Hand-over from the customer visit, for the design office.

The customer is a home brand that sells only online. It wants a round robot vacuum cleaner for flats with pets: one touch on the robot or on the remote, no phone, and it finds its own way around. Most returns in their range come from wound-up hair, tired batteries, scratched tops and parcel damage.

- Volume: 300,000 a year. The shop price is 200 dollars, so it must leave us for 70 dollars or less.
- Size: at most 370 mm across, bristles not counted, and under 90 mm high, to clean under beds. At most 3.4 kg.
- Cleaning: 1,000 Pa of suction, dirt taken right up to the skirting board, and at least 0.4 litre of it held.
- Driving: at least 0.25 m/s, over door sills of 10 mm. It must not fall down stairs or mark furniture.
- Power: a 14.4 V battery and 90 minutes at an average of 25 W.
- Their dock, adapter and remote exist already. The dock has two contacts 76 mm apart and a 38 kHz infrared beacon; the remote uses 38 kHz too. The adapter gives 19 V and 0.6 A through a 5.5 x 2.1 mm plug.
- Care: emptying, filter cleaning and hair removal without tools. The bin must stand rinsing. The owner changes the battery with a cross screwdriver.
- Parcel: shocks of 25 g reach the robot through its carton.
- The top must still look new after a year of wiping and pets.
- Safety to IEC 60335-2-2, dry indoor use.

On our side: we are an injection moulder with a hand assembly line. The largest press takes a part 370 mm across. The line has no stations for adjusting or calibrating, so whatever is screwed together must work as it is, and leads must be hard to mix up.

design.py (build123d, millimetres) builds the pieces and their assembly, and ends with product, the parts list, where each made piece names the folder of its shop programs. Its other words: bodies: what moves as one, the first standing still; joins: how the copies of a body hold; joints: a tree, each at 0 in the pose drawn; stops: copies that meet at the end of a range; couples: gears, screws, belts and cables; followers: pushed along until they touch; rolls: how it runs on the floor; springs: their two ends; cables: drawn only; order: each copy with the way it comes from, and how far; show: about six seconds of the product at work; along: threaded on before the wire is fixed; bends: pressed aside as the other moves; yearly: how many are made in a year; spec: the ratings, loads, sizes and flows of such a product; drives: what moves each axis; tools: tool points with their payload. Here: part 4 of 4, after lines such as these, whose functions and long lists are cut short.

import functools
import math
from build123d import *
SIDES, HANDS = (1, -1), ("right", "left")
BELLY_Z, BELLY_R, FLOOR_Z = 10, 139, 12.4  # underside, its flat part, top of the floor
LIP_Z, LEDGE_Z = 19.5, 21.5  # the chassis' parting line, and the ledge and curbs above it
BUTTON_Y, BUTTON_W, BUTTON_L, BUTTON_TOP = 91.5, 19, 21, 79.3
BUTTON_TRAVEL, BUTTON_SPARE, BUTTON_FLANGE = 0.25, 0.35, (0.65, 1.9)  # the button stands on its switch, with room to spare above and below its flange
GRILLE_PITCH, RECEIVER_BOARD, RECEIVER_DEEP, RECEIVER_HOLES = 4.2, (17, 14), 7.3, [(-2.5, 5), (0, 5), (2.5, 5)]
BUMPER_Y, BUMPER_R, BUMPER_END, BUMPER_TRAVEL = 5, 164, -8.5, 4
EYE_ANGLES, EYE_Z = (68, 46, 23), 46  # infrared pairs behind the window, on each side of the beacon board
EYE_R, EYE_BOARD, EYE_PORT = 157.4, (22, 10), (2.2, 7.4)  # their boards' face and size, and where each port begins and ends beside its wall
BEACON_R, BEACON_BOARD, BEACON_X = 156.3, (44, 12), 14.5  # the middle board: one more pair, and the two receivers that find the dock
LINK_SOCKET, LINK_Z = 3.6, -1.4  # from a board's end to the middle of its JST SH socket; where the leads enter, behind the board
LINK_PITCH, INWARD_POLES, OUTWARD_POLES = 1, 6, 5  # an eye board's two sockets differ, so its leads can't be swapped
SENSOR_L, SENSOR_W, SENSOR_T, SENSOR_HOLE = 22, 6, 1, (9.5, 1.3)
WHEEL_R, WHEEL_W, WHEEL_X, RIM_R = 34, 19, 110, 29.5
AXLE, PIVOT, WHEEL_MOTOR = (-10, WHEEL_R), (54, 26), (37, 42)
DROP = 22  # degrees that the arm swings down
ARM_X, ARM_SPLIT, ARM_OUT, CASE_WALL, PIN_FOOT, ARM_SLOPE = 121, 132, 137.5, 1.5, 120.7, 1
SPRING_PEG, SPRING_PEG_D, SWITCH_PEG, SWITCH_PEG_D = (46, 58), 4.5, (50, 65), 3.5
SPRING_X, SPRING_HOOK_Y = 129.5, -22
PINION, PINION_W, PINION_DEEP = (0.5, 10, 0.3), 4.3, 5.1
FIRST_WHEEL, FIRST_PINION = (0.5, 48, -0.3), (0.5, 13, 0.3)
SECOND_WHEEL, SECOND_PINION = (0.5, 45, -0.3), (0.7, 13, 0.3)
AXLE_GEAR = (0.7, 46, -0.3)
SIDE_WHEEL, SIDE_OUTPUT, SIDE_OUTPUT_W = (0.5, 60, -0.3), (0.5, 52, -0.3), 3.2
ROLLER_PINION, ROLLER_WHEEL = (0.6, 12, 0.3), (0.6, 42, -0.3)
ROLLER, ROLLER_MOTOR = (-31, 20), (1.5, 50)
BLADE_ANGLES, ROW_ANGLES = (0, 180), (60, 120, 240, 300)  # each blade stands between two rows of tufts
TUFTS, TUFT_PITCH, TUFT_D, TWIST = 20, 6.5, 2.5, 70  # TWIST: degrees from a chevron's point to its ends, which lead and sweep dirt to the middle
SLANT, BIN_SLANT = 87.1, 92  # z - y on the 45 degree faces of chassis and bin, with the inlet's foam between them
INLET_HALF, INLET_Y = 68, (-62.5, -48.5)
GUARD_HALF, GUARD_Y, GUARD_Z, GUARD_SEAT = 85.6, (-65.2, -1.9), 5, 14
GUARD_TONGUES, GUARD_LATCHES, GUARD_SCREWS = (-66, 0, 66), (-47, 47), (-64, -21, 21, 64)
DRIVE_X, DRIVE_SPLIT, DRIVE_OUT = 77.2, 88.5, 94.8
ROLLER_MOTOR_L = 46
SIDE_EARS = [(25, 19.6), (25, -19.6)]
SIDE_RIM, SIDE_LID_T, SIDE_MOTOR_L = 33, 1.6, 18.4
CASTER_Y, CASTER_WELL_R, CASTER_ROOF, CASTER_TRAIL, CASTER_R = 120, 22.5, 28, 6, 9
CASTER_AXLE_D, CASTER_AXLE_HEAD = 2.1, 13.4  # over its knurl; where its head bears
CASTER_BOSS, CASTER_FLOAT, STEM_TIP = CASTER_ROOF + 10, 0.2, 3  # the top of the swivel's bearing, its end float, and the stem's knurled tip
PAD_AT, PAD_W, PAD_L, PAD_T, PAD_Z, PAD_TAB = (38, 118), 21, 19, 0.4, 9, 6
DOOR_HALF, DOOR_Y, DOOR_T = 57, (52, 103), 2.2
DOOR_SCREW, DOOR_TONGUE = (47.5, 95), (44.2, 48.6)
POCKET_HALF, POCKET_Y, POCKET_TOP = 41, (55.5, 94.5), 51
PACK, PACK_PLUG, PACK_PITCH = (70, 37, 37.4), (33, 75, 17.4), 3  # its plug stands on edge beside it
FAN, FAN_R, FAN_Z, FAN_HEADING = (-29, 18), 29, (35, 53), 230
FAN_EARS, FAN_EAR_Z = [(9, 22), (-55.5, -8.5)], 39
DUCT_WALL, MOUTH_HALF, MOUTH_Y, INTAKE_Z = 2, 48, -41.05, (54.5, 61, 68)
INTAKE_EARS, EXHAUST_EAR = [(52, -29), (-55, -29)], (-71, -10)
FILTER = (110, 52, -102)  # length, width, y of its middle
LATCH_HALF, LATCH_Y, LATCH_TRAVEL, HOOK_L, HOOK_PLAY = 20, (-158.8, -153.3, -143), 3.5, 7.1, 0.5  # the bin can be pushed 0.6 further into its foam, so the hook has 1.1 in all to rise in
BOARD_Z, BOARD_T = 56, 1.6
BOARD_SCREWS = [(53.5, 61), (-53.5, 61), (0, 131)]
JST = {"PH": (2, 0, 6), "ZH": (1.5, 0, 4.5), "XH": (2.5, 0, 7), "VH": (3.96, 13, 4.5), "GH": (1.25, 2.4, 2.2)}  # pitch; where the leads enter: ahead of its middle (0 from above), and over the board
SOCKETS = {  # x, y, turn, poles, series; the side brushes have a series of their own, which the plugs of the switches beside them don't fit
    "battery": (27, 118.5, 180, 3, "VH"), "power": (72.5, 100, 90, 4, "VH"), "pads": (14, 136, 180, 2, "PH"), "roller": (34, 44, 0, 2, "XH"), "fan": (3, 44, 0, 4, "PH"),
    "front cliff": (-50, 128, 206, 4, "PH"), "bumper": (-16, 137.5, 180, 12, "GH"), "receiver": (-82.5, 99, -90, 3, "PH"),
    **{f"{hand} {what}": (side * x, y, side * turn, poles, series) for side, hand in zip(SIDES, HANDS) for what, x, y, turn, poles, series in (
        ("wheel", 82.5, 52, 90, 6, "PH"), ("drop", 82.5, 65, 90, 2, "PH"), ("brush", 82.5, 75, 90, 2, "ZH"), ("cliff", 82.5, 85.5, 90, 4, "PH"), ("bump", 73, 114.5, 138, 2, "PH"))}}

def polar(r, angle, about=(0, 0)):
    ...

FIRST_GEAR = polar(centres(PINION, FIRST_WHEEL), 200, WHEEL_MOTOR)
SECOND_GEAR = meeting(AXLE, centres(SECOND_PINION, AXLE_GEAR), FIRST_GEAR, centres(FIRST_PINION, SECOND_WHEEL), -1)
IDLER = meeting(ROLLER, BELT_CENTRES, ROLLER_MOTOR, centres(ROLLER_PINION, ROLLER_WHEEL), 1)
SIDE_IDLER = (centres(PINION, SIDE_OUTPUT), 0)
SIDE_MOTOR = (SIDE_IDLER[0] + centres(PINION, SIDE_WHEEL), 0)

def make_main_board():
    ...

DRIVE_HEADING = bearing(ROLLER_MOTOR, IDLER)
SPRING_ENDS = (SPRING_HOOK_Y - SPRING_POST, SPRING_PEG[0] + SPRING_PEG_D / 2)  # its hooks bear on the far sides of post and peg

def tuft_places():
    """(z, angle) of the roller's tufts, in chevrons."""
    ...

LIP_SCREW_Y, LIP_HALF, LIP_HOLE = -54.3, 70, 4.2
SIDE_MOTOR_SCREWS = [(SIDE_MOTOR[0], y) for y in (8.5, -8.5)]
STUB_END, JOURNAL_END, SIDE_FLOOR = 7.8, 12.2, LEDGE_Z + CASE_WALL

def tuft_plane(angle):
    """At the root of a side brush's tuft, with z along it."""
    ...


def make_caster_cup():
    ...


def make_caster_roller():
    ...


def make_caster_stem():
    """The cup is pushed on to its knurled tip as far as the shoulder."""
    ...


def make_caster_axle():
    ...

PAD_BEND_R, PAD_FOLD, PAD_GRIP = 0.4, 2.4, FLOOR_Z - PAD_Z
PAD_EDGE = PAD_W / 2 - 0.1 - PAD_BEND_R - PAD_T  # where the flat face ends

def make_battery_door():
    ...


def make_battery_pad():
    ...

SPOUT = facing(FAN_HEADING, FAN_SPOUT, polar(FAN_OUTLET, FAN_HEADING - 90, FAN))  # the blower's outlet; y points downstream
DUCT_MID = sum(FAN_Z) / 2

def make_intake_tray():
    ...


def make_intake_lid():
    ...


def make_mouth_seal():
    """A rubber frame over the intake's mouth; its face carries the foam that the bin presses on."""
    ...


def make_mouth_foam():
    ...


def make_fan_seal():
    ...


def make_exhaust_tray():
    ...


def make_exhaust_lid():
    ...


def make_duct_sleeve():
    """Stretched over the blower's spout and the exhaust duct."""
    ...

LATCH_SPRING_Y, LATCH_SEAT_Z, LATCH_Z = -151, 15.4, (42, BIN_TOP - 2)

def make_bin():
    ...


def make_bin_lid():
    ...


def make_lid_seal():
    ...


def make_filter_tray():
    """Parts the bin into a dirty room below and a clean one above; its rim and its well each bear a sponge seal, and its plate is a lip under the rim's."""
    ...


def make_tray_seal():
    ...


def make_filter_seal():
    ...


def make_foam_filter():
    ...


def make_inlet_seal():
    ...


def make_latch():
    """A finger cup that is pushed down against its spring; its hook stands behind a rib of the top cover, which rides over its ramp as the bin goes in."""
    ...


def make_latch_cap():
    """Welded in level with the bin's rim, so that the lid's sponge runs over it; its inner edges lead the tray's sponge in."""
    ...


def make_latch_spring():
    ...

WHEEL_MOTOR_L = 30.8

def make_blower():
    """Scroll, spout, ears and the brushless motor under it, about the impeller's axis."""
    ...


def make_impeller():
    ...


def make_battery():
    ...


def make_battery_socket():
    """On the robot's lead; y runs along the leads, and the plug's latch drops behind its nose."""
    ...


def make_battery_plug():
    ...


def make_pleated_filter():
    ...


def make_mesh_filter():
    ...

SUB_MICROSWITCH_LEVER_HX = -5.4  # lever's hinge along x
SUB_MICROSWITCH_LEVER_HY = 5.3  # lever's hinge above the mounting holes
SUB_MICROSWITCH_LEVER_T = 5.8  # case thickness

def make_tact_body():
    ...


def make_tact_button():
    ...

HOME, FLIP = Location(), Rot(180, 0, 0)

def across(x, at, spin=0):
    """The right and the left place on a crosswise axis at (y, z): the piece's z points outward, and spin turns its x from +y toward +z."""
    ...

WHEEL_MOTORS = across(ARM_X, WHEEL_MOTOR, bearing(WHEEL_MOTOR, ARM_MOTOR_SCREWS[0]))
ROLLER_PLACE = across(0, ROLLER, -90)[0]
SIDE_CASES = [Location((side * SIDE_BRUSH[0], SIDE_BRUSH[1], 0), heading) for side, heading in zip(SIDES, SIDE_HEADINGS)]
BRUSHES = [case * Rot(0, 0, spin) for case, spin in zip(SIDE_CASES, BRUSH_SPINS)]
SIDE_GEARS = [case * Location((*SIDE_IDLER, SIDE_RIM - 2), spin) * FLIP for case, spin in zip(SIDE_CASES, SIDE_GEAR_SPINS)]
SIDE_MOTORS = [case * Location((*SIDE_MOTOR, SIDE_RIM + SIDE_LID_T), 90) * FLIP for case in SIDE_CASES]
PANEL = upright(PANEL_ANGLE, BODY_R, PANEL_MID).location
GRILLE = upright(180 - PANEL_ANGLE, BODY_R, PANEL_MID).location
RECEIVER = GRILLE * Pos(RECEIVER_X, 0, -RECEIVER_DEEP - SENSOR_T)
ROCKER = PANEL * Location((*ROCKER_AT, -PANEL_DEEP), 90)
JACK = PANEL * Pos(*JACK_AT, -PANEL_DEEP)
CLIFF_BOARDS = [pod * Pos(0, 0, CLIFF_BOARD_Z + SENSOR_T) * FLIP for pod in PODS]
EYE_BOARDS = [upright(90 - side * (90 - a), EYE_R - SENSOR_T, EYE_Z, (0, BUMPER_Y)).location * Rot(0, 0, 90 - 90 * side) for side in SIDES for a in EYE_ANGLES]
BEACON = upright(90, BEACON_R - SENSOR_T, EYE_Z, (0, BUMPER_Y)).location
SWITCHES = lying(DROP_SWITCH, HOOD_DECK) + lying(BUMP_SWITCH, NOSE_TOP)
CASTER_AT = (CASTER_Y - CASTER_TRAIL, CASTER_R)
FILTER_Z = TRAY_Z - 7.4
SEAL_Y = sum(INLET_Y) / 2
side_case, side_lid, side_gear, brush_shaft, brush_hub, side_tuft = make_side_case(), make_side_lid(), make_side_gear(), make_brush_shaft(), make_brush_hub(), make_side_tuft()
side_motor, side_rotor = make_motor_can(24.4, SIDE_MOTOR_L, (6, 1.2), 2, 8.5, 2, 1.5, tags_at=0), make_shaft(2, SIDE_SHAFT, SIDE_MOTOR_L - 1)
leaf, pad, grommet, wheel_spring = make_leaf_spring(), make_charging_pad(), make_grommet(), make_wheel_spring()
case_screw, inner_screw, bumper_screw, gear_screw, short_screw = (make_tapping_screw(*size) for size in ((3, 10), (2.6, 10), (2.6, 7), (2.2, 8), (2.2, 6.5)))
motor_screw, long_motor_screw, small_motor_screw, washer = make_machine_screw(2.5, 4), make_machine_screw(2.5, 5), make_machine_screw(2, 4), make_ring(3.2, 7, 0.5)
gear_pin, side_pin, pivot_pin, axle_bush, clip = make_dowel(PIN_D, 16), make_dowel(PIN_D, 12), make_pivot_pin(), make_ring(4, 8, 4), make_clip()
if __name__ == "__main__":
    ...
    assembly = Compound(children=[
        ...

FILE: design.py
        *[Pos(x, LIP_SCREW_Y, GUARD_Z + 0.8) * FLIP * short_screw for x in GUARD_SCREWS],  # Lip screw

        *[place * side_case for place in SIDE_CASES],  # Side case
        *[place * side_lid for place in SIDE_CASES],  # Side lid
        *[place * side_motor for place in SIDE_MOTORS],  # Side motor
        *[place * side_rotor for place in SIDE_MOTORS],  # Side rotor
        *[case * Pos(*at, SIDE_RIM) * FLIP * small_motor_screw for case in SIDE_CASES for at in SIDE_MOTOR_SCREWS],  # Side motor screw
        *[place * side_gear for place in SIDE_GEARS],  # Side gear
        *[case * Pos(*SIDE_IDLER, LEDGE_Z - 0.3) * side_pin for case in SIDE_CASES],  # Side pin
        *[place * brush_shaft for place in BRUSHES],  # Brush shaft
        *[place * brush_hub for place in BRUSHES],  # Brush hub
        *[place * tuft_plane(120 * k).location * side_tuft for place in BRUSHES for k in range(3)],  # Side tuft
        *[place * Pos(0, 0, STUB_END - 1.4) * FLIP * short_screw for place in BRUSHES],  # Brush screw
        *[case * Pos(*at, SIDE_RIM + SIDE_LID_T) * inner_screw for case in SIDE_CASES for at in SIDE_EARS],  # Side case screw

        Pos(0, CASTER_Y) * make_caster_cup(),  # Caster cup-1
        Pos(0, CASTER_Y, CASTER_BOSS + CASTER_FLOAT) * make_caster_stem(),  # Caster stem-1
        across(0, CASTER_AT)[0] * make_caster_roller(),  # Caster roller-1
        across(CASTER_AXLE_HEAD, CASTER_AT)[0] * make_caster_axle(),  # Caster axle-1

        Pos(*FAN) * make_blower(),  # Blower-1
        Pos(*FAN) * make_impeller(),  # Impeller-1
        *[Pos(*at, FAN_EAR_Z) * grommet for at in FAN_EARS],  # Grommet
        *[Pos(*at, FAN_EAR_Z + 2.7) * washer for at in FAN_EARS],  # Washer
        *[Pos(*at, FAN_EAR_Z + 3.2) * inner_screw for at in FAN_EARS],  # Blower screw
        Pos(*FAN, FAN_Z[1]) * make_fan_seal(),  # Fan seal-1
        HOME * make_intake_tray(),  # Intake tray-1
        HOME * make_intake_lid(),  # Intake lid-1
        HOME * make_mouth_seal(),  # Mouth seal-1
        Pos(0, MOUTH_Y - 1, (INTAKE_Z[0] + INTAKE_Z[2]) / 2) * Rot(90, 0, 0) * make_mouth_foam(),  # Mouth foam-1
        HOME * make_exhaust_tray(),  # Exhaust tray-1
        HOME * make_exhaust_lid(),  # Exhaust lid-1
        SPOUT.location * Pos(0, 0, DUCT_MID) * Rot(90, 0, 0) * make_duct_sleeve(),  # Duct sleeve-1
        *[Pos(*at, z) * inner_screw for at, z in [(at, INTAKE_Z[1]) for at in INTAKE_EARS] + [(EXHAUST_EAR, DUCT_MID + 2)]],  # Duct screw
        Pos(0, SEAL_Y, SEAL_Y + SLANT) * Rot(45, 0, 0) * make_inlet_seal(),  # Inlet seal-1

        HOME * make_bin(),  # Bin-1
        HOME * make_bin_lid(),  # Bin lid-1
        HOME * make_lid_seal(),  # Lid seal-1
        HOME * make_filter_tray(),  # Filter tray-1
        HOME * make_tray_seal(),  # Tray seal-1
        Pos(0, FILTER[2], FILTER_Z) * make_mesh_filter(),  # Mesh filter-1
        Pos(0, FILTER[2], FILTER_Z + 0.3) * make_foam_filter(),  # Foam filter-1
        Pos(0, FILTER[2], FILTER_Z + 4.3) * make_pleated_filter(),  # Pleated filter-1
        HOME * make_filter_seal(),  # Filter seal-1
        HOME * make_latch(),  # Latch-1
        Pos(0, LATCH_SPRING_Y, LATCH_SEAT_Z) * make_latch_spring(),  # Latch spring-1
        HOME * make_latch_cap(),  # Latch cap-1

        Pos(0, 0, BOARD_Z) * make_main_board(),  # Main board-1
        *[Pos(*at, BOARD_Z + BOARD_T) * inner_screw for at in BOARD_SCREWS],  # Board screw
        Pos(0, BUTTON_Y, BOARD_Z + BOARD_T) * make_tact_body(),  # Tact switch-1
        Pos(0, BUTTON_Y, BOARD_Z + BOARD_T) * make_tact_button(),  # Tact button-1
        Pos(-5, sum(POCKET_Y) / 2, POCKET_TOP - PACK[2]) * make_battery(),  # Battery-1
        Pos(*PACK_PLUG) * Rot(0, 90, 0) * make_battery_socket(),  # Battery socket-1
        Pos(*PACK_PLUG) * Rot(0, 90, 0) * make_battery_plug(),  # Battery plug-1
        HOME * make_battery_door(),  # Battery door-1
        Pos(-5, sum(POCKET_Y) / 2, BELLY_Z + DOOR_T) * make_battery_pad(),  # Battery pad-1
        *[Pos(side * DOOR_SCREW[0], DOOR_SCREW[1], BELLY_Z + DOOR_T) * FLIP * inner_screw for side in SIDES],  # Door screw
        *[Pos(side * PAD_AT[0], PAD_AT[1], PAD_Z) * pad for side in SIDES],  # Charging pad
    ])


# ---------------------------------------------------------------- the product

UP, DOWN, AHEAD, BEHIND, RIGHT, LEFT = [0, 0, 1], [0, 0, -1], [0, 1, 0], [0, -1, 0], [1, 0, 0], [-1, 0, 0]
LOOM_D, POWER_D, SENSOR_CORES = 0.9, 1.8, ("red", "green", "white", "black")
BLACK, GREY, ORANGE, PALE = "#1c1c1e plastic", "#8e9196 plastic", "#f0a028 plastic", "#ece8dc plastic"


def made(material, finish, *names, **words):
    return {name: {"folder": name.lower().replace(" ", "_"), "material": material, "finish": finish, **words} for name in names}


def bought(sold_as, *names, **words):
    return {name: {"bought": sold_as, **words} for name in names}


def motor(sold_as, can, rotor, grams, rotor_grams, thread, pitch, screws):
    holes = [{"male": False, "d": thread, "pitch": pitch, "from": [x, 0, 0], "to": [x, 0, -4]} for x in (screws, -screws)]
    return {**bought(sold_as, can, material="steel", finish="zinc steel", grams=grams, threads=holes), **bought(sold_as, rotor, material="steel", finish="steel", grams=rotor_grams)}


def copies(name, first, count=1, step=1):
    return [f"{name}-{first + step * k}" for k in range(count)]


def microswitch(n):
    return [f"Microswitch{part}-{n}" for part in ("", " lever", " terminals")]


def spot(place, *point):
    return [round(v, 2) for v in (place * Pos(*point)).position]


def way(place, *direction):
    return [round(v, 4) for v in (place * Pos(*direction)).position - place.position]


def put(names, start=None, travel=0, **words):
    return {"put": [names] if isinstance(names, str) else names, **({"from": start, "travel": travel} if start else {}), **words}


def group(name, *steps):
    return {"group": name, "steps": list(steps)}


def hinge(name, on, at, axis, **words):
    return {"name": name, "type": "hinge", "on": on, "moves": name, "at": list(at), "axis": list(axis), **words}


def slide(name, on, at, axis, travel, start=0, **words):
    return {"name": name, "type": "slide", "on": on, "moves": name, "at": list(at), "axis": axis, "range": [start, travel], **words}


def geared(follows, drive, small, large, between):
    """The small gear, nearer the motor, follows the large one."""
    return {"follows": follows, "drive": drive, "ratio": -large[1] / small[1], "between": between}


def cable(d, colour, start, heading, points, end, arriving, on="frame", to="frame"):
    """A lead from start to end, led smoothly through points on the frame."""
    line = [Vector(p) for p in (start, *points, end)]
    ways = [((b - a).normalized() + (c - b).normalized()).normalized() for a, b, c in zip(line, line[1:], line[2:])]
    between = [[on if on == to else "frame", list(p), [round(v, 3) for v in w]] for p, w in zip(points, ways)]
    return {"d": d, "finish": colour + " plastic", "through": [[on, list(start), list(heading)], *between, [to, list(end), list(arriving)]]}


def plugged(d, colour, start, heading, points, socket, pole, on="frame"):
    """A lead that ends in one pole of its socket on the main board."""
    x, y, turn, poles, series = SOCKETS[socket]
    pitch, ahead, high = JST[series]
    at = polar(ahead, turn - 90, polar(pitch * (pole - (poles + 1) / 2), turn, (x, y)))
    arriving = [round(v, 3) for v in (*polar(1, turn + 90), 0)] if ahead else DOWN
    return cable(d, colour, start, heading, points, (round(at[0], 1), round(at[1], 1), BOARD_Z + BOARD_T + high), arriving, on)


def loom(colours, starts, heading, points, lay, socket, on="frame"):
    """Thin leads to all poles of a socket, side by side in the direction lay."""
    shifts = [Vector(lay) * LOOM_D * (k - (len(colours) - 1) / 2) for k in range(len(colours))]
    return [plugged(LOOM_D, colour, start, heading, [[round(v, 1) for v in Vector(p) + shift] for p in points], socket, pole, on)
            for pole, (colour, start, shift) in enumerate(zip(colours, starts, shifts), 1)]


def sensor_holes(place):
    """Plus, emitter line, signal and ground."""
    return [spot(place, x * SENSOR_HOLE[0], y * SENSOR_HOLE[1], 0) for x, y in ((-1, 1), (-1, -1), (1, -1), (1, 1))]


bodies, joins, joints, stops, couples, followers, springs, drives, cables, modules = {"frame": []}, [], [], [], [], [], [], [], [], []

for n, (side, hand) in enumerate(zip(SIDES, HANDS), 1):
    out, inward, k = [side, 0, 0], [-side, 0, 0], n - 1
    housing, case, cover = (f"{hand.title()} {piece}-1" for piece in ("wheel housing", "gearcase", "gear cover"))
    arm, wheel, brush = f"{hand} arm", f"{hand} wheel", f"{hand} brush"
    pins, bushes, tufts = copies("Gear pin", 1 + 2 * k, 2), copies("Axle bush", n, 2, 2), copies("Side tuft", 1 + 3 * k, 3)

    def sided(*points):
        return [(side * x, y, z) for x, y, z in points]

    # Wheel module
    bodies[arm] = [case, cover, f"Wheel motor-{n}", *pins, *bushes, *copies("Motor screw", 1 + 2 * k, 2), *copies("Gearcase screw", 1 + 3 * k, 3)]
    bodies[wheel] = [f"Wheel axle-{n}", f"Axle gear-{n}", f"Wheel hub-{n}", f"Tyre-{n}", f"Axle clip-{n}"]
    bodies[f"{hand} second gear"], bodies[f"{hand} first gear"] = [f"Second gear-{n}"], [f"First gear-{n}"]
    bodies[f"{hand} wheel rotor"] = [f"Wheel rotor-{n}", f"Motor pinion-{n}"]
    joins += [[part, case, "press"] for part in pins + bushes]
    joins += [[f"Axle gear-{n}", f"Wheel axle-{n}", "press"], [f"Tyre-{n}", f"Wheel hub-{n}", "overmould"],
              [f"Motor pinion-{n}", f"Wheel rotor-{n}", "press"], [f"Pivot pin-{n}", housing, "press"], [f"Microswitch-{n}", housing, "press"]]
    joints += [hinge(arm, "frame", (side * WHEEL_X, *PIVOT), RIGHT, range=[0, DROP], lifted=True), hinge(wheel, arm, (side * WHEEL_X, *AXLE), LEFT)]
    joints += [hinge(f"{hand} {name}", arm, (side * (ARM_X + 5), *at), LEFT) for name, at in (("second gear", SECOND_GEAR), ("first gear", FIRST_GEAR), ("wheel rotor", WHEEL_MOTOR))]
    stops += [{"joint": arm, "at": at, "between": [case, housing]} for at in (0, DROP)]
    couples += [geared(f"{hand} second gear", wheel, SECOND_PINION, AXLE_GEAR, [f"Second gear-{n}", f"Axle gear-{n}"]),
                geared(f"{hand} first gear", f"{hand} second gear", FIRST_PINION, SECOND_WHEEL, [f"First gear-{n}", f"Second gear-{n}"]),
                geared(f"{hand} wheel rotor", f"{hand} first gear", PINION, FIRST_WHEEL, [f"Motor pinion-{n}", f"First gear-{n}"])]
    springs.append({"copy": f"Wheel spring-{n}", "from": ["frame", [side * SPRING_X, SPRING_ENDS[0], SPRING_PEG[1]]], "to": [arm, [side * SPRING_X, SPRING_ENDS[1], SPRING_PEG[1]]]})
    drives.append({"joint": wheel, "by": [f"Wheel motor-{n}", f"Wheel rotor-{n}"], "rated": 0.1, "peak": 0.5, "speed": 470})
    modules += [group(f"{hand} axle", put(f"Wheel axle-{n}"), put(f"Axle gear-{n}", inward, 40)),
                group(f"{hand} tyred hub", put(f"Wheel hub-{n}"), put(f"Tyre-{n}", inward, 25)),
                group(f"{hand} gearbox", put(case), put(bushes[0], inward, 10), put([bushes[1], *pins], out, 20), put([f"Wheel motor-{n}", f"Wheel rotor-{n}"], inward, 30),
                      put(copies("Motor screw", 1 + 2 * k, 2), out, 15), put(f"Motor pinion-{n}", out, 15), put(f"First gear-{n}", out, 20), put(f"Second gear-{n}", out, 20),
                      put(f"@{hand} axle", out, 40), put(cover, out, 10), put(copies("Gearcase screw", 1 + 3 * k, 3), out, 12), put(f"@{hand} tyred hub", inward, 25),
                      put(f"Axle clip-{n}", path=[[0, -2.6, 0], [-5 * side, 0, 0]])),
                # The spring's front eye goes in on the gearbox' peg, and its rear eye is hooked on last, through the roof's window
                group(f"{hand} wheel module", put(housing), put(f"Wheel spring-{n}", DOWN, 45), put(f"@{hand} gearbox", DOWN, 60), put(f"Pivot pin-{n}", out, 46),
                      put(microswitch(n), UP, 15))]

    # Side brush drive
    place = SIDE_CASES[k]
    bodies[brush] = [f"Brush shaft-{n}", f"Brush hub-{n}", f"Brush screw-{n}", *tufts]
    bodies[f"{hand} side gear"], bodies[f"{hand} side rotor"] = [f"Side gear-{n}"], [f"Side rotor-{n}", f"Motor pinion-{n + 2}"]
    joins += [[f"Side pin-{n}", f"Side case-{n}", "press"], [f"Motor pinion-{n + 2}", f"Side rotor-{n}", "press"]]
    joins += [[tuft, f"Brush hub-{n}", "press"] for tuft in tufts]  # each tuft is driven in with a wire staple that bites into its hole
    joints += [hinge(f"{hand} {name}", "frame", spot(place, *at, z), (0, 0, side)) for name, at, z in (("brush", (0, 0), 18), ("side gear", SIDE_IDLER, 28), ("side rotor", SIDE_MOTOR, 36))]
    couples += [geared(f"{hand} side gear", brush, PINION, SIDE_OUTPUT, [f"Side gear-{n}", f"Brush shaft-{n}"]),
                geared(f"{hand} side rotor", f"{hand} side gear", PINION, SIDE_WHEEL, [f"Motor pinion-{n + 2}", f"Side gear-{n}"])]
    drives.append({"joint": brush, "by": [f"Side motor-{n}", f"Side rotor-{n}"], "rated": 0.025, "peak": 0.1, "speed": 960})
    modules += [group(f"{hand} side motor", put(f"Side lid-{n}"), put([f"Side motor-{n}", f"Side rotor-{n}"], UP, 15), put(copies("Side motor screw", 1 + 2 * k, 2), DOWN, 10),
                      put(f"Motor pinion-{n + 2}", DOWN, 10)),
                group(f"{hand} side drive", put(f"Side case-{n}"), put(f"Side pin-{n}", UP, 15), put(f"Brush shaft-{n}", UP, 30), put(f"Side gear-{n}", UP, 15)),
                group(f"{hand} side brush", put(f"Brush hub-{n}"), *[put(tuft, way(BRUSHES[k] * tuft_plane(120 * i).location, 0, 0, 1), 15) for i, tuft in enumerate(tufts)])]

    # Drop switch and bump switch
    for name, number, presser in ((f"{hand} drop switch", n, case), (f"{hand} bump switch", n + 2, "Bumper-1")):
        bodies[name] = [f"Microswitch lever-{number}"]
        joints.append(hinge(name, "frame", spot(SWITCHES[number - 1], SUB_MICROSWITCH_LEVER_HX, SUB_MICROSWITCH_LEVER_HY, SUB_MICROSWITCH_LEVER_T / 2), way(SWITCHES[number - 1], 0, 0, -1), range=[0, 10.5]))
        followers.append({"joint": name, "between": [f"Microswitch lever-{number}", presser], "toward": -1})
    joins.append([f"Microswitch-{n + 2}", "Chassis-1", "press"])  # the pegs of all four switches only grip lightly; posts of the top cover keep them on

    # Leads of this side
    poles = [spot(WHEEL_MOTORS[k], 7.9, 1.5 * (2.5 - pole), -WHEEL_MOTOR_L - 8) for pole in range(6)]
    cables += loom(("red", "black", "orange", "blue", "yellow", "white"), poles, inward, sided((75, 30, 50), (75, 23, 57), (77, 30, 66), (79.5, 44, 69.3)), inward, f"{hand} wheel", arm)
    for pole, colour, x, d in ((1, "red", -5.08, 0), (2, "black", 5.08, 1.4)):
        number = pole if side > 0 else 3 - pole
        cables += [plugged(1, "blue", spot(SWITCHES[k], x, -5, 2.9), BEHIND, sided((103 + x, 18.7, 63 + d), (94, 19, 66 + d), (90 + d, 30, 66), (90.5 + d, 56, 67), (87, 63 + d, 68.5)), f"{hand} drop", number),
                   plugged(1, "blue", spot(SWITCHES[k + 2], x, -5, 2.9), BEHIND, sided((85 + x * 0.6, 113.5 - d, 50.5), (91.5 + d, 112.5 - d, 55), (87, 114 - d, 65), (78 + d, 114.5 - d, 68.5)), f"{hand} bump", pole)]
        tag = sorted((spot(SIDE_MOTORS[k], at, 0, -SIDE_MOTOR_L - 0.9) for at in (8, -8)), key=lambda p: p[1])[pole - 1]
        under_board = [(77, 78, 53.9)] * (pole - 1) + [(77 + 3 * d, 69.7 + d, 53.9), (88, 69.3 + d, 54.4)]
        cables.append(plugged(1, colour, tag, BEHIND, sided(*under_board, (92.5, 71.5 + d, 61), (87, 74 + 1.5 * d, 68.5)), f"{hand} brush", number))
    cables += loom(SENSOR_CORES, sensor_holes(CLIFF_BOARDS[n]), UP, sided((144.5, 50, 33), (133, 61.5, 41), (108, 85, 46), (93, 86.5, 56), (88, 86, 68)), (0, side, 0), f"{hand} cliff")
    cables.append(plugged(1.3, ("red", "black")[k], (side * (PAD_AT[0] - PAD_EDGE + PAD_FOLD / 2), PAD_AT[1], FLOOR_Z + PAD_T), UP,
                          [(side * 26, 124, 33), *[(-8, 141, 42)] * k, (15.5 - 3 * k, 145.5, 52), (15 - 2 * k, 145, 63), (15 - 2 * k, 140.5, 68.7)], "pads", n))

ROLLER_TUFTS, BLADES = copies("Roller tuft", 1, len(ROW_ANGLES) * TUFTS), copies("Roller blade", 1, len(BLADE_ANGLES))
EYES = [*copies("Eye board", 1, len(EYE_BOARDS)), "Beacon board-1"]

bodies |= {
    "roller": ["Roller core-1", *BLADES, *ROLLER_TUFTS, "Drive plug-1", "Idle plug-1", "Roller pin-1", "Roller pulley-1", "Bearing inner ring-1"],
    "pulley gear": ["Pulley gear-1"], "roller rotor": ["Roller rotor-1", "Roller pinion-1"], "fan": ["Impeller-1"],
    "caster": ["Caster cup-1", "Caster stem-1", "Caster axle-1"], "caster roller": ["Caster roller-1"],
    "bumper": ["Bumper-1", "Window-1", "Rubber strip-1", "Lower strip-1", *copies("Bumper screw", 1, 6), *EYES],
    "bin": ["Bin-1", "Bin lid-1", "Lid seal-1", "Filter tray-1", "Tray seal-1", "Mesh filter-1", "Foam filter-1", "Pleated filter-1", "Filter seal-1", "Latch cap-1"], "latch": ["Latch-1"],
    "button": ["Button cap-1", "Light guide-1"], "tact": ["Tact button-1"], "rocker": ["Rocker-1"]}

joins += [
    ["Glass-1", "Top cover-1", "glue"], ["Bezel-1", "Top cover-1", "glue"], ["Light guide-1", "Button cap-1", "glue"], ["Tact switch-1", "Main board-1", "solder"],
    ["Rocker housing-1", "Switch panel-1", "snap"], ["Jack-1", "Switch panel-1", "snap"],
    ["Window-1", "Bumper-1", "glue"], ["Rubber strip-1", "Bumper-1", "glue"], *[[eye, "Bumper-1", "glue"] for eye in EYES],
    *[[part, "Chassis-1", "glue"] for part in copies("Cliff lens", 1, 6) + copies("Cliff board", 1, 3)], ["Receiver board-1", "Grille-1", "glue"],
    *[[f"Charging pad-{n}", "Chassis-1", "stake"] for n in (1, 2)],
    ["Battery plug-1", "Battery socket-1", "snap"], ["Battery socket-1", "Battery door-1", "rests"],  # the mated plug lies loose beside the pack, on its leads
    ["Roller pinion-1", "Roller rotor-1", "press"], ["Gear pin-5", "Drive case-1", "press"], ["Bearing outer ring-1", "Drive case-1", "press"], ["Roller pulley-1", "Bearing inner ring-1", "press"],
    *[[blade, "Roller core-1", "glue"] for blade in BLADES], *[[tuft, "Roller core-1", "press"] for tuft in ROLLER_TUFTS],  # the tufts are stapled in
    ["Drive plug-1", "Roller core-1", "glue"], ["Idle plug-1", "Roller core-1", "glue"], ["Roller pin-1", "Idle plug-1", "press"], ["Roller bush-1", "Bearing cap-1", "press"],
    ["Guard-1", "Chassis-1", "snap"], ["Caster stem-1", "Caster cup-1", "press"], ["Caster axle-1", "Caster cup-1", "press"],
    ["Intake lid-1", "Intake tray-1", "weld"], ["Exhaust lid-1", "Exhaust tray-1", "weld"], ["Mouth seal-1", "Intake tray-1", "glue"], ["Mouth seal-1", "Intake lid-1", "glue"],
    ["Mouth foam-1", "Mouth seal-1", "glue"], ["Fan seal-1", "Blower-1", "glue"],
    ["Duct sleeve-1", "Blower-1", "press"], ["Inlet seal-1", "Chassis-1", "glue"], ["Battery pad-1", "Battery door-1", "glue"],
    ["Lid seal-1", "Bin lid-1", "glue"], ["Tray seal-1", "Filter tray-1", "glue"], ["Filter seal-1", "Pleated filter-1", "glue"], ["Bin lid-1", "Bin-1", "snap"], ["Latch cap-1", "Bin-1", "weld"]]

joints += [
    # The roller's underside runs rearward and throws dirt up the ramp; the fan turns with its scroll
    hinge("roller", "frame", (0, *ROLLER), LEFT), hinge("pulley gear", "frame", (DRIVE_X + 8, *IDLER), LEFT), hinge("roller rotor", "frame", (DRIVE_X, *ROLLER_MOTOR), LEFT),
    hinge("fan", "frame", (*FAN, FAN_Z[0]), UP), hinge("caster", "frame", (0, CASTER_Y, CASTER_ROOF + 5), UP, holds_by="load"), hinge("caster roller", "caster", (0, *CASTER_AT), LEFT),
    slide("bumper", "frame", (0, BUMPER_Y, LIP_Z), BEHIND, BUMPER_TRAVEL),  # a glancing knock pushes one end back alone, and the bumper swings about the other peg
    slide("bin", "frame", (0, FILTER[2], LIP_Z), BEHIND, 125, comes_out=True, after={"latch": LATCH_TRAVEL}), slide("latch", "bin", (0, LATCH_SPRING_Y, LATCH_Z[0]), DOWN, LATCH_TRAVEL),
    slide("button", "frame", (0, BUTTON_Y, BUTTON_TOP), DOWN, BUTTON_TRAVEL, -BUTTON_SPARE), slide("tact", "frame", (0, BUTTON_Y, BOARD_Z + BOARD_T + 5), DOWN, BUTTON_TRAVEL),
    hinge("rocker", "frame", spot(ROCKER, 0, 0, 1), way(ROCKER, 0, 1, 0), range=[0, 20])]

stops += [*[{"joint": "bumper", "at": at, "between": ["Lower strip-1", "Chassis-1"]} for at in (0, BUMPER_TRAVEL)],
          {"joint": "bin", "at": 0, "between": ["Bin-1", "Inlet seal-1"]},
          {"joint": "latch", "at": 0, "between": ["Latch-1", "Latch cap-1"]}, {"joint": "latch", "at": LATCH_TRAVEL, "between": ["Latch-1", "Bin-1"]},
          {"joint": "button", "at": -BUTTON_SPARE, "between": ["Button cap-1", "Bezel-1"]}, {"joint": "button", "at": BUTTON_TRAVEL, "between": ["Light guide-1", "Tact button-1"]}]
couples += [{"follows": "pulley gear", "drive": "roller", "between": ["Pulley gear-1", "Roller pulley-1"], "belt": "Belt-1"},
            geared("roller rotor", "pulley gear", ROLLER_PINION, ROLLER_WHEEL, ["Roller pinion-1", "Pulley gear-1"])]
followers.append({"joint": "tact", "between": ["Tact button-1", "Light guide-1"], "toward": -1})
springs.append({"copy": "Latch spring-1", "from": ["bin", [0, LATCH_SPRING_Y, LATCH_SEAT_Z]], "to": ["latch", [0, LATCH_SPRING_Y, LATCH_Z[0]]]})
drives += [{"joint": "roller", "by": ["Roller motor-1", "Roller rotor-1"], "rated": 0.045, "peak": 0.2, "speed": 7200},
           {"joint": "fan", "by": ["Blower-1", "Impeller-1"], "rated": 0.005, "peak": 0.012, "speed": 90000}]

# Leads of the roller motor, blower and front cliff sensor
for pole, colour, s in ((1, "red", -1), (2, "black", 1)):
    y, z = (round(v, 2) for v in polar(-9.1 * s, DRIVE_HEADING, ROLLER_MOTOR))
    cables.append(plugged(1.5, colour, (DRIVE_X - ROLLER_MOTOR_L - 5, y, z), LEFT, [(20.5 + s, y + 6, z - 1), (25 + s, 26, 51), (33 + s, 33, 62), (34 + s, 39, 68.7)], "roller", pole))
cables += loom(("red", "black", "blue", "yellow"), [(*(round(v, 1) for v in polar(16, a, FAN)), 25) for a in (45, 40, 35, 30)], (0.8, 0.6, 0),
               [(0, 37, 29), (5, 35.5, 45), (4, 33.5, 61), (3, 39, 68.7)], RIGHT, "fan")
cables += loom(SENSOR_CORES, sensor_holes(CLIFF_BOARDS[0]), UP, [(-3, 148.5, 34), (-20, 141, 41), (-46, 137, 46), (-54.5, 137, 58), (-52, 132.5, 68.3)], (-0.9, -0.45, 0), "front cliff")

# The pack's plus, thermistor and minus: to its plug, and from the socket to the board
for pole, colour, d, s in ((1, "red", POWER_D, -1), (2, "white", 1, 0), (3, "black", POWER_D, 1)):
    x, y, z = PACK_PLUG[0] + 2.7, PACK_PLUG[1], PACK_PLUG[2] + PACK_PITCH * s
    pin = SOCKETS["battery"][0] - JST["VH"][0] * s
    cables += [cable(d, colour, (PACK[0] / 2 - 5, 76, 35 - 2 * s), RIGHT, [(x + 0.5, 83, 33.5 - 2 * s), (x, 91 - 1.7 * s, 25)], (x, y + 10, z), BEHIND),
               plugged(d, colour, (x, y - 10, z), BEHIND, [(x, 59 + 1.7 * s, 25), (x, 63 + 1.7 * s, 39 - s), (x + 1, 76, 46.5 - 1.8 * s), (43, 85, 47.5 - 1.8 * s), (50, 97, 46 - 1.8 * s),
                                                           (42 - 2 * s, 128, 46), (pin, 142, 50), (pin, 145, 57), (pin, 139.5, 62.1)], "battery", pole)]

# Rocker and jack, over the right wheel housing; the rear receiver, over the left one
for pole, (colour, d, start) in enumerate((("red", POWER_D, spot(ROCKER, 7, 0, -20)), ("red", POWER_D, spot(ROCKER, 0, 0, -20)),
                                           ("yellow", 1.5, spot(JACK, -3, 0, -15)), ("black", 1.5, spot(JACK, 3, 0, -15))), 1):
    lane, pin = 1.9 * pole, round(SOCKETS["power"][1] + JST["VH"][0] * (pole - 2.5), 1)
    rising = [(round(start[0] - 5.5, 1), round(start[1] + 3.8, 1), round(start[2] + 6, 1)), (111 + 2 * lane, -57, 58)]
    cables.append(plugged(d, colour, start, way(PANEL, 0, 0, -1), [*rising, (125.5 + lane, -36, 66), (126 + lane, 0, 66), (125.5 + lane, 48, 66), (110 + lane, 80 + lane, 64), (95, pin, 62.1)], "power", pole))
cables += loom(("red", "yellow", "black"), [spot(RECEIVER, *at, -0.5) for at in RECEIVER_HOLES], UP,
               [(-126, -90, 51), (-128, -80, 58), (-129, -58, 63), (-130, -36, 65.5), (-130, 0, 65.5), (-129.5, 48, 65.5), (-114, 86, 66), (-89, 99, 68.5)], (0.9, -0.45, 0), "receiver")

# The bumper: six wires from the beacon board to each row, five from one eye board to the next, and twelve cores with a service loop to the main board
for k, side in enumerate(SIDES):
    row = [BEACON * Rot(0, 0, 90 - 90 * side), *EYE_BOARDS[3 * k:3 * k + 3]]
    ends = [size[0] / 2 - 1 for size in (BEACON_BOARD, EYE_BOARD, EYE_BOARD)]
    for a, b, end, inner, outer, wires in zip(row, row[1:], ends, (86, *EYE_ANGLES), EYE_ANGLES, (INWARD_POLES, OUTWARD_POLES, OUTWARD_POLES)):
        x, y = (round(v, 1) for v in polar(EYE_R + 0.3, (inner + outer) / 2, (0, BUMPER_Y)))
        for pole, colour in enumerate(("red", "green", "black", "white", "yellow", "blue")[:wires]):
            lane = LINK_PITCH * ((INWARD_POLES - 1) / 2 - pole)
            cables.append(cable(0.7, colour, spot(a, -end, lane, LINK_Z), way(a, -1, 0, 0), [(side * x, y, round(EYE_Z - 3 + 0.8 * side * lane, 1))],
                                spot(b, EYE_BOARD[0] / 2 - 1, lane, LINK_Z), way(b, -1, 0, 0), "bumper", "bumper"))
cables.append(plugged(2.4, "grey", spot(BEACON, 0, BEACON_BOARD[1] / 2 - 1, LINK_Z), UP,
                      [(0.8, 159.2, 62), (8, 158.5, 69.5), (19, 155.5, 70), (26.5, 153, 62.5), (19, 153.6, 55), (4, 154.6, 56.5), (-9, 154, 58.5), (-16, 147.5, 59.8)], "bumper", 6.5, "bumper"))

INTO_PANEL = way(PANEL, 0, 0, 1)
order = modules + [
    group("roller drive", put("Drive case-1"), put("Gear pin-5", RIGHT, 20), put(["Bearing outer ring-1", "Bearing inner ring-1"], RIGHT, 15), put(["Roller motor-1", "Roller rotor-1"], LEFT, 25),
          put(copies("Roller motor screw", 1, 2), RIGHT, 15), put("Roller pinion-1", RIGHT, 15), put("Pulley gear-1", RIGHT, 20), put("Roller pulley-1", RIGHT, 20),
          put("Belt-1", in_place="wound"),  # the belt is looped round both pulleys and goes on with them
          put("Drive cover-1", RIGHT, 12), put(copies("Gearcase screw", 7, 3), RIGHT, 12)),
    group("idle plug", put("Idle plug-1"), put("Roller pin-1", RIGHT, 18)),
    group("bearing cap", put("Bearing cap-1"), put("Roller bush-1", RIGHT, 8)),
    group("roller", put("Roller core-1"), *[put(blade, way(ROLLER_PLACE * Rot(0, 0, angle), 1, 0, 0), 20) for blade, angle in zip(BLADES, BLADE_ANGLES)],
          *[put(tuft, way(ROLLER_PLACE * Rot(0, 0, angle), 1, 0, 0), 15) for tuft, (z, angle) in zip(ROLLER_TUFTS, tuft_places())],
          put("Drive plug-1", RIGHT, 10), put("@idle plug", LEFT, 10), put("@bearing cap", LEFT, 10)),
    group("guard", put("Guard-1"), put("Guard lip-1", UP, 25), put("Lip clamp-1", UP, 25), put(copies("Lip screw", 1, 4), DOWN, 10)),
    group("caster", put("Caster cup-1"), put("Caster roller-1", DOWN, 20), put("Caster axle-1", RIGHT, 36)),
    group("exhaust duct", put("Exhaust tray-1"), put("Exhaust lid-1", UP, 10)),
    group("blower", put(["Blower-1", "Impeller-1"]), put(copies("Grommet", 1, 2), UP, 20), put("Fan seal-1", UP, 5), put("Duct sleeve-1", way(SPOUT.location, 0, 1, 0), 12),
          put("@exhaust duct", way(SPOUT.location, 0, 1, 0), 12)),
    group("intake duct", put("Intake tray-1"), put("Intake lid-1", UP, 10), put("Mouth seal-1", BEHIND, 10), put("Mouth foam-1", BEHIND, 10)),
    group("switch panel", put("Switch panel-1"), put(["Rocker housing-1", "Rocker-1"], INTO_PANEL, 30), put("Jack-1", INTO_PANEL, 25)),
    group("main board", put("Main board-1"), put(["Tact switch-1", "Tact button-1"], UP, 8)),
    group("button", put("Light guide-1"), put("Button cap-1", UP, 8)),
    group("top cover", put("Top cover-1"), put("Glass-1", UP, 10), put("@button", UP, 20), put("Bezel-1", UP, 10)),
    group("bumper", put("Bumper-1"), put("Window-1", AHEAD, 20), put("Rubber strip-1", AHEAD, 20), *[put(eye, way(place, 0, 0, -1), 10) for eye, place in zip(EYES, [*EYE_BOARDS, BEACON])]),
    group("grille", put("Grille-1"), put("Receiver board-1", way(GRILLE, 0, 0, -1), 10)),
    group("battery door", put("Battery door-1"), put("Battery pad-1", UP, 5)),
    group("filter tray", put("Filter tray-1"), put("Tray seal-1", in_place="wound")),
    group("pleated filter", put("Pleated filter-1"), put("Filter seal-1", in_place="wound")),
    group("bin lid", put("Bin lid-1"), put("Lid seal-1", in_place="wound")),
    group("bin", put("Bin-1"), put("Latch spring-1", UP, 55), put("Latch-1", UP, 35), put("Latch cap-1", UP, 10), put("@filter tray", UP, 35), put("Mesh filter-1", UP, 35),
          put("Foam filter-1", UP, 35), put("@pleated filter", UP, 30), put("@bin lid", UP, 20)),

    put("Chassis-1"), put(copies("Charging pad", 1, 2), DOWN, 12), put(copies("Cliff lens", 1, 6), UP, 35), put(copies("Cliff board", 1, 3), UP, 30),
    put("Inlet seal-1", [0, -1, 1], 10), put("@caster", DOWN, 30), put("Caster stem-1", UP, 25),
    put(copies("Leaf spring", 1, 2), AHEAD, 10), put(copies("Leaf screw", 1, 2), AHEAD, 10),
    *[put(microswitch(n), UP, 10) for n in (3, 4)],
    *[put(f"@{hand} {unit}", UP, 60) for hand in HANDS for unit in ("side drive", "side motor")], put(copies("Side case screw", 1, 4), UP, 20),
    put("@roller drive", UP, 60), put("Drive screw-1", UP, 15), put("Case screw-9", DOWN, 22),
    *[put(f"@{hand} wheel module", UP, 70) for hand in HANDS], put(copies("Housing screw", 1, 6), UP, 50),
    put("@blower", UP, 50), put(copies("Washer", 1, 2), UP, 25), put(copies("Blower screw", 1, 2), UP, 25), put("@intake duct", UP, 20), put(copies("Duct screw", 1, 3), UP, 25),
    put("@switch panel", UP, 50), put("@grille", UP, 50),
    put("Battery socket-1", DOWN, 15),  # its lead goes up through the pocket's notch, and is plugged in with the others before the cover goes on
    put("@main board", UP, 15), put(copies("Board screw", 1, 3), UP, 15),
    put("@bin", BEHIND, 125),
    put("@top cover", UP, 65), put(copies("Case screw", 1, 8), DOWN, 60),
    put("@bumper", UP, 70),  # while it is 55 mm up, its lead is plugged in through the cover's notch; the slack then lies in a loop behind it
    put("Lower strip-1", DOWN, 15), put(copies("Bumper screw", 1, 6), DOWN, 15),
    put("Battery-1", DOWN, 45), put("Battery plug-1", path=[[0, 7.5, 0], [0, 0, -15]]),
    put("@battery door", turn={"at": [0, DOOR_Y[0], BELLY_Z], "axis": LEFT, "angle": 25}, path=[[0, 8, -4], [0, 0, -20]]), put(copies("Door screw", 1, 2), DOWN, 15),
    put("@roller", path=[[-5.2, 0, 0], [0, 0, -45]]), put("@guard", turn={"at": [0, GUARD_Y[1], FLOOR_Z], "axis": RIGHT, "angle": 25}, path=[[0, -6, -3], [0, 0, -25]]),
    *[put(f"@{hand} side brush", DOWN, 15) for hand in HANDS], put(copies("Brush screw", 1, 2), DOWN, 12)]

product = {
    "name": "Robot vacuum cleaner",
    "yearly": 300000,
    "pieces": {
        **made("PC-ABS V0", BLACK, "Chassis", "Top cover", "Battery door"),
        **made("ABS", BLACK, "Switch panel", "Grille", "Bumper", "Lower strip", "Right wheel housing", "Left wheel housing", "Right gearcase", "Left gearcase",
               "Right gear cover", "Left gear cover", "Wheel hub", "Drive case", "Side lid", "Latch", "Bearing cap", "Drive plug", "Idle plug"),
        **made("PA6", BLACK, "Drive cover", "Side case", "Caster roller"),
        **made("ABS", ORANGE, "Guard", "Lip clamp", "Brush hub", "Roller core"),
        **made("ABS", GREY, "Intake tray", "Intake lid", "Exhaust tray", "Exhaust lid"),
        **made("ABS", "chrome", "Bezel", "Button cap"),
        **made("PC", "#1e90ff plastic", "Light guide"),
        **made("PC", "#08080a plastic", "Window", "Cliff lens"),
        **made("PC", "#363c45 smoked plastic", "Bin", "Latch cap"), **made("PC", "#363c45 clear", "Bin lid"),
        **made("ABS", "#2a4a78 plastic", "Filter tray"),
        **made("acetal (POM)", PALE, "Motor pinion", "Second gear", "Roller pinion", "Roller pulley", "Brush shaft"),
        **made("PA6", PALE, "First gear", "Axle gear", "Pulley gear", "Side gear"),
        **made("acetal (POM)", BLACK, "Caster cup"),
        **made("TPE", "black rubber", "Tyre"),
        **made("rubber", "black rubber", "Rubber strip", "Roller blade", "Guard lip", "Mouth seal", "Duct sleeve"),
        **made("foam", "black foam", "Fan seal", "Inlet seal", "Mouth foam", "Battery pad", "Foam filter"),
        **made("cold-heading steel C10C", "zinc steel", "Wheel axle", "Pivot pin", "Roller pin", "Caster stem", "Caster axle"),
        **made("steel DC01", "nickel", "Charging pad", set=True),
        **made("stainless spring steel 301", "stainless steel", "Leaf spring", flexible=True),
        **made("spring steel", "steel", "Wheel spring", "Latch spring"),
        **made("FR4", "black", "Main board"), **made("FR4", "black", "Cliff board", "Eye board", "Beacon board", "Receiver board"),
        **bought("toughened glass disc 284 x 3, printed on the back, with a cut-out", "Glass", material="glass", finish="#565c68 paint"),
        **motor("brushed DC motor 370, 12 V, 5600 rpm, 0.3 A, with knurled shaft and Hall encoder", "Wheel motor", "Wheel rotor", 58, 3, 2.5, 0.45, 8.5),
        **motor("brushed DC motor 395, 12 V, 9000 rpm, 0.8 A, with knurled shaft", "Roller motor", "Roller rotor", 100, 2, 2.5, 0.45, 8),
        **motor("small brushed DC motor 310, 12 V, 6000 rpm, 0.1 A, with knurled shaft", "Side motor", "Side rotor", 28, 0.7, 2, 0.4, 8.5),
        **bought("brushless DC motor 14.4 V 12 W, 15000 rpm, with driver, in a centrifugal blower of 1000 Pa", "Blower", material="PBT-GF30", finish=GREY, grams=100),
        **bought("brushless DC motor 14.4 V 12 W, 15000 rpm, with driver, in a centrifugal blower of 1000 Pa", "Impeller", material="PBT-GF30", finish=BLACK, grams=12),
        **bought("lithium-ion battery pack 14.4 V 2600 mAh, four 18650 power cells, 8 A, with protection board and 10k thermistor", "Battery", material="steel", finish="#2e9e5b plastic", grams=200),
        **bought("latching wire-to-wire connector, 3 poles at 3 mm, 8.5 A", "Battery socket", "Battery plug", material="pa66", finish=PALE, grams=0.7),
        **bought("rectangular rocker switch 21 x 15, cut-out 19.2 x 13, 1-pole, 10 A", "Rocker housing", material="pa66", finish=BLACK, grams=2.8),
        **bought("rectangular rocker switch 21 x 15, cut-out 19.2 x 13, 1-pole, 10 A", "Rocker", material="pa66", finish=BLACK, grams=0.9),
        **bought("snap-in DC socket 5.5 x 2.1, 24 V 2 A", "Jack", material="PA6", finish=BLACK, grams=1.6),
        **bought("subminiature microswitch with lever, 13 x 6, 3 A, PCB", "Microswitch", material="pbt", finish=BLACK, grams=0.45),
        **bought("subminiature microswitch with lever, 13 x 6, 3 A, PCB", "Microswitch terminals", material="brass", finish="silver-plated", grams=0.066),
        **bought("subminiature microswitch with lever, 13 x 6, 3 A, PCB", "Microswitch lever", material="stainless steel 301", finish="stainless steel", grams=0.1),
        **bought("tactile switch 6 x 6 x 5, surface mount, 1.6 N", "Tact switch", material="PA6", finish=BLACK, grams=0.25),
        **bought("tactile switch 6 x 6 x 5, surface mount, 1.6 N", "Tact button", material="pom", finish=GREY, grams=0.03),
        **bought("timing belt round-tooth 2 mm, 6 wide, endless, 110 long, 55 teeth", "Belt", material="rubber", finish="black rubber", grams=0.9, flexible=True),

        **bought("BEARING 6800", "Bearing outer ring", "Bearing inner ring"),
        **bought("sintered bronze bush 4 x 8 x 4", "Axle bush", material="sintered bronze", finish="bronze", grams=1),
        **bought("sintered bronze bush 3 x 6 x 4", "Roller bush", material="sintered bronze", finish="bronze", grams=0.6),
        **bought("rubber grommet for a 6 mm hole, 6 x 4, 1.5 mm panel", "Grommet", material="rubber", finish="black rubber", grams=0.23, flexible=True),
        **bought("tuft of nylon bristles 2.5 x 15", "Roller tuft", material="PA6", finish="#3a3a3c plastic", grams=0.05),
        **bought("tuft of nylon bristles 3.6 x 68", "Side tuft", material="PA6", finish="#202022 plastic", grams=0.6),
        **bought("polyester filter mesh 110 x 52", "Mesh filter", material="PET", finish="white fabric", grams=0.6),
        **bought("pleated paper filter in a frame 110 x 52, with a pull tab", "Pleated filter", material="card", finish="white paper", grams=12),
        **bought("very soft self-adhesive semi-closed-cell EPDM sponge strip 3 x 4, 615 long, 3 kPa", "Tray seal", material="foam", finish="black foam", grams=1),
        **bought("very soft self-adhesive semi-closed-cell EPDM sponge strip 3 x 5, 330 long, 3 kPa", "Filter seal", material="foam", finish="black foam", grams=0.7),
        **bought("very soft self-adhesive semi-closed-cell EPDM sponge strip 2 x 3, 530 long, 3 kPa", "Lid seal", material="foam", finish="black foam", grams=0.4),
        **bought("TAPPING 3x10", "Case screw"), **bought("TAPPING 2.6x7", "Bumper screw"), **bought("TAPPING 2.2x8", "Gearcase screw"),
        **bought("TAPPING 2.6x10", "Housing screw", "Drive screw", "Side case screw", "Blower screw", "Duct screw", "Board screw", "Door screw"),
        **bought("TAPPING 2.2x6.5", "Leaf screw", "Lip screw", "Brush screw"), **bought("ISO7089 M3", "Washer"),
        **bought("ISO7045 M2.5x4", "Motor screw"), **bought("ISO7045 M2.5x5", "Roller motor screw"), **bought("ISO7045 M2x4", "Side motor screw"),  # each with a locking patch on its thread
        **bought("ISO2338 2x16", "Gear pin"), **bought("ISO2338 2x12", "Side pin"), **bought("DIN6799 1.9", "Axle clip")},
    "bodies": bodies, "joins": joins, "joints": joints, "stops": stops, "couples": couples, "followers": followers, "springs": springs, "drives": drives,
    "bends": [[f"Leaf spring-{n}", "Bumper-1"] for n in (1, 2)],
    "rolls": {"along": AHEAD, "wheels": [["right wheel", "Tyre-1"], ["left wheel", "Tyre-2"], ["caster roller", "Caster roller-1"]]},
    "tools": [{"on": "Bin-1", "at": [0, FILTER[2], 25], "payload_kg": 0.15}],
    # Rails: the pack gives 14.4 V, 8 A at most, through the 7 A fuse F1 and the rocker (red leads of 0.8 mm2, JST VH, 10 A) to the drives, whose peaks add up to 6.9 A.
    #   The rocker cuts all drives; there is no other stop button. Regulators on the board make 5 V and 3.3 V, 0.15 A, from the pack or the adapter, whichever is there.
    #   Jack (yellow, black) and pads (red, black) bring 19 V, 0.6 A, to a BQ24610 that charges by itself, flat pack or rocker off: 16.8 V, 0.5 A, 0 to 45 C by the white lead.
    # Wheel motors, 0.3 A, 1.2 A stalled: an H-bridge each that limits at 1.3 A, and the encoder to the controller, by a six-wire loom (JST PH, 2 A).
    # Roller motor, 0.7 A: an H-bridge that limits at 2.75 A, by red and black leads (JST XH, 3 A).
    # Side motors, 0.1 A, 0.4 A stalled: a low-side switch with shunt and diode each, by red and black leads (JST ZH, 1 A).
    # Blower, 0.8 A: its own driver, with supply, speed and tacho in a four-wire loom.
    # Drop and bump switches: controller inputs, by blue leads. Cliff sensors: 3.3 V, emitter line and an analogue input each, by looms.
    # Bumper: 3.3 V, emitter line, ground, an analogue input for each of the seven eyes, and the two 38 kHz receivers of the dock's beacon, by the grey twelve-core lead.
    # Rear 38 kHz receiver, which with those two takes the remote control: 3.3 V, signal and ground, by the red, yellow and black bundle.
    "cables": cables,
    "order": order,
    "show": [{"move": {"rocker": 20}, "seconds": 0.3}, {"move": {"button": BUTTON_TRAVEL}, "seconds": 0.3}, {"move": {"button": 0}, "light": True, "seconds": 0.2},
             {"move": {"roll": 300, "roller": 2160, "right brush": 720, "left brush": 720, "fan": 5400}, "seconds": 2.5, "steady": True},
             {"move": {"bumper": BUMPER_TRAVEL}, "seconds": 0.3},
             {"move": {"bumper": 0, "roll": 150, "roller": 3240, "right brush": 1080, "left brush": 1080, "fan": 8100}, "seconds": 1.2},
             {"move": {"latch": LATCH_TRAVEL}, "seconds": 0.3}, {"move": {"bin": 90}, "seconds": 1.2}],
    "spec": {"size": [None, None, BUTTON_TOP], "grams": 3000, "volts": 14.4, "watts": 25, "run_hours": 1.5,
             "flows": [{"of": "air", "bar": 0.01, "in": [0, sum(INLET_Y) / 2, 28], "out": spot(GRILLE, 0, 7, -8), "bore": 10}]}}
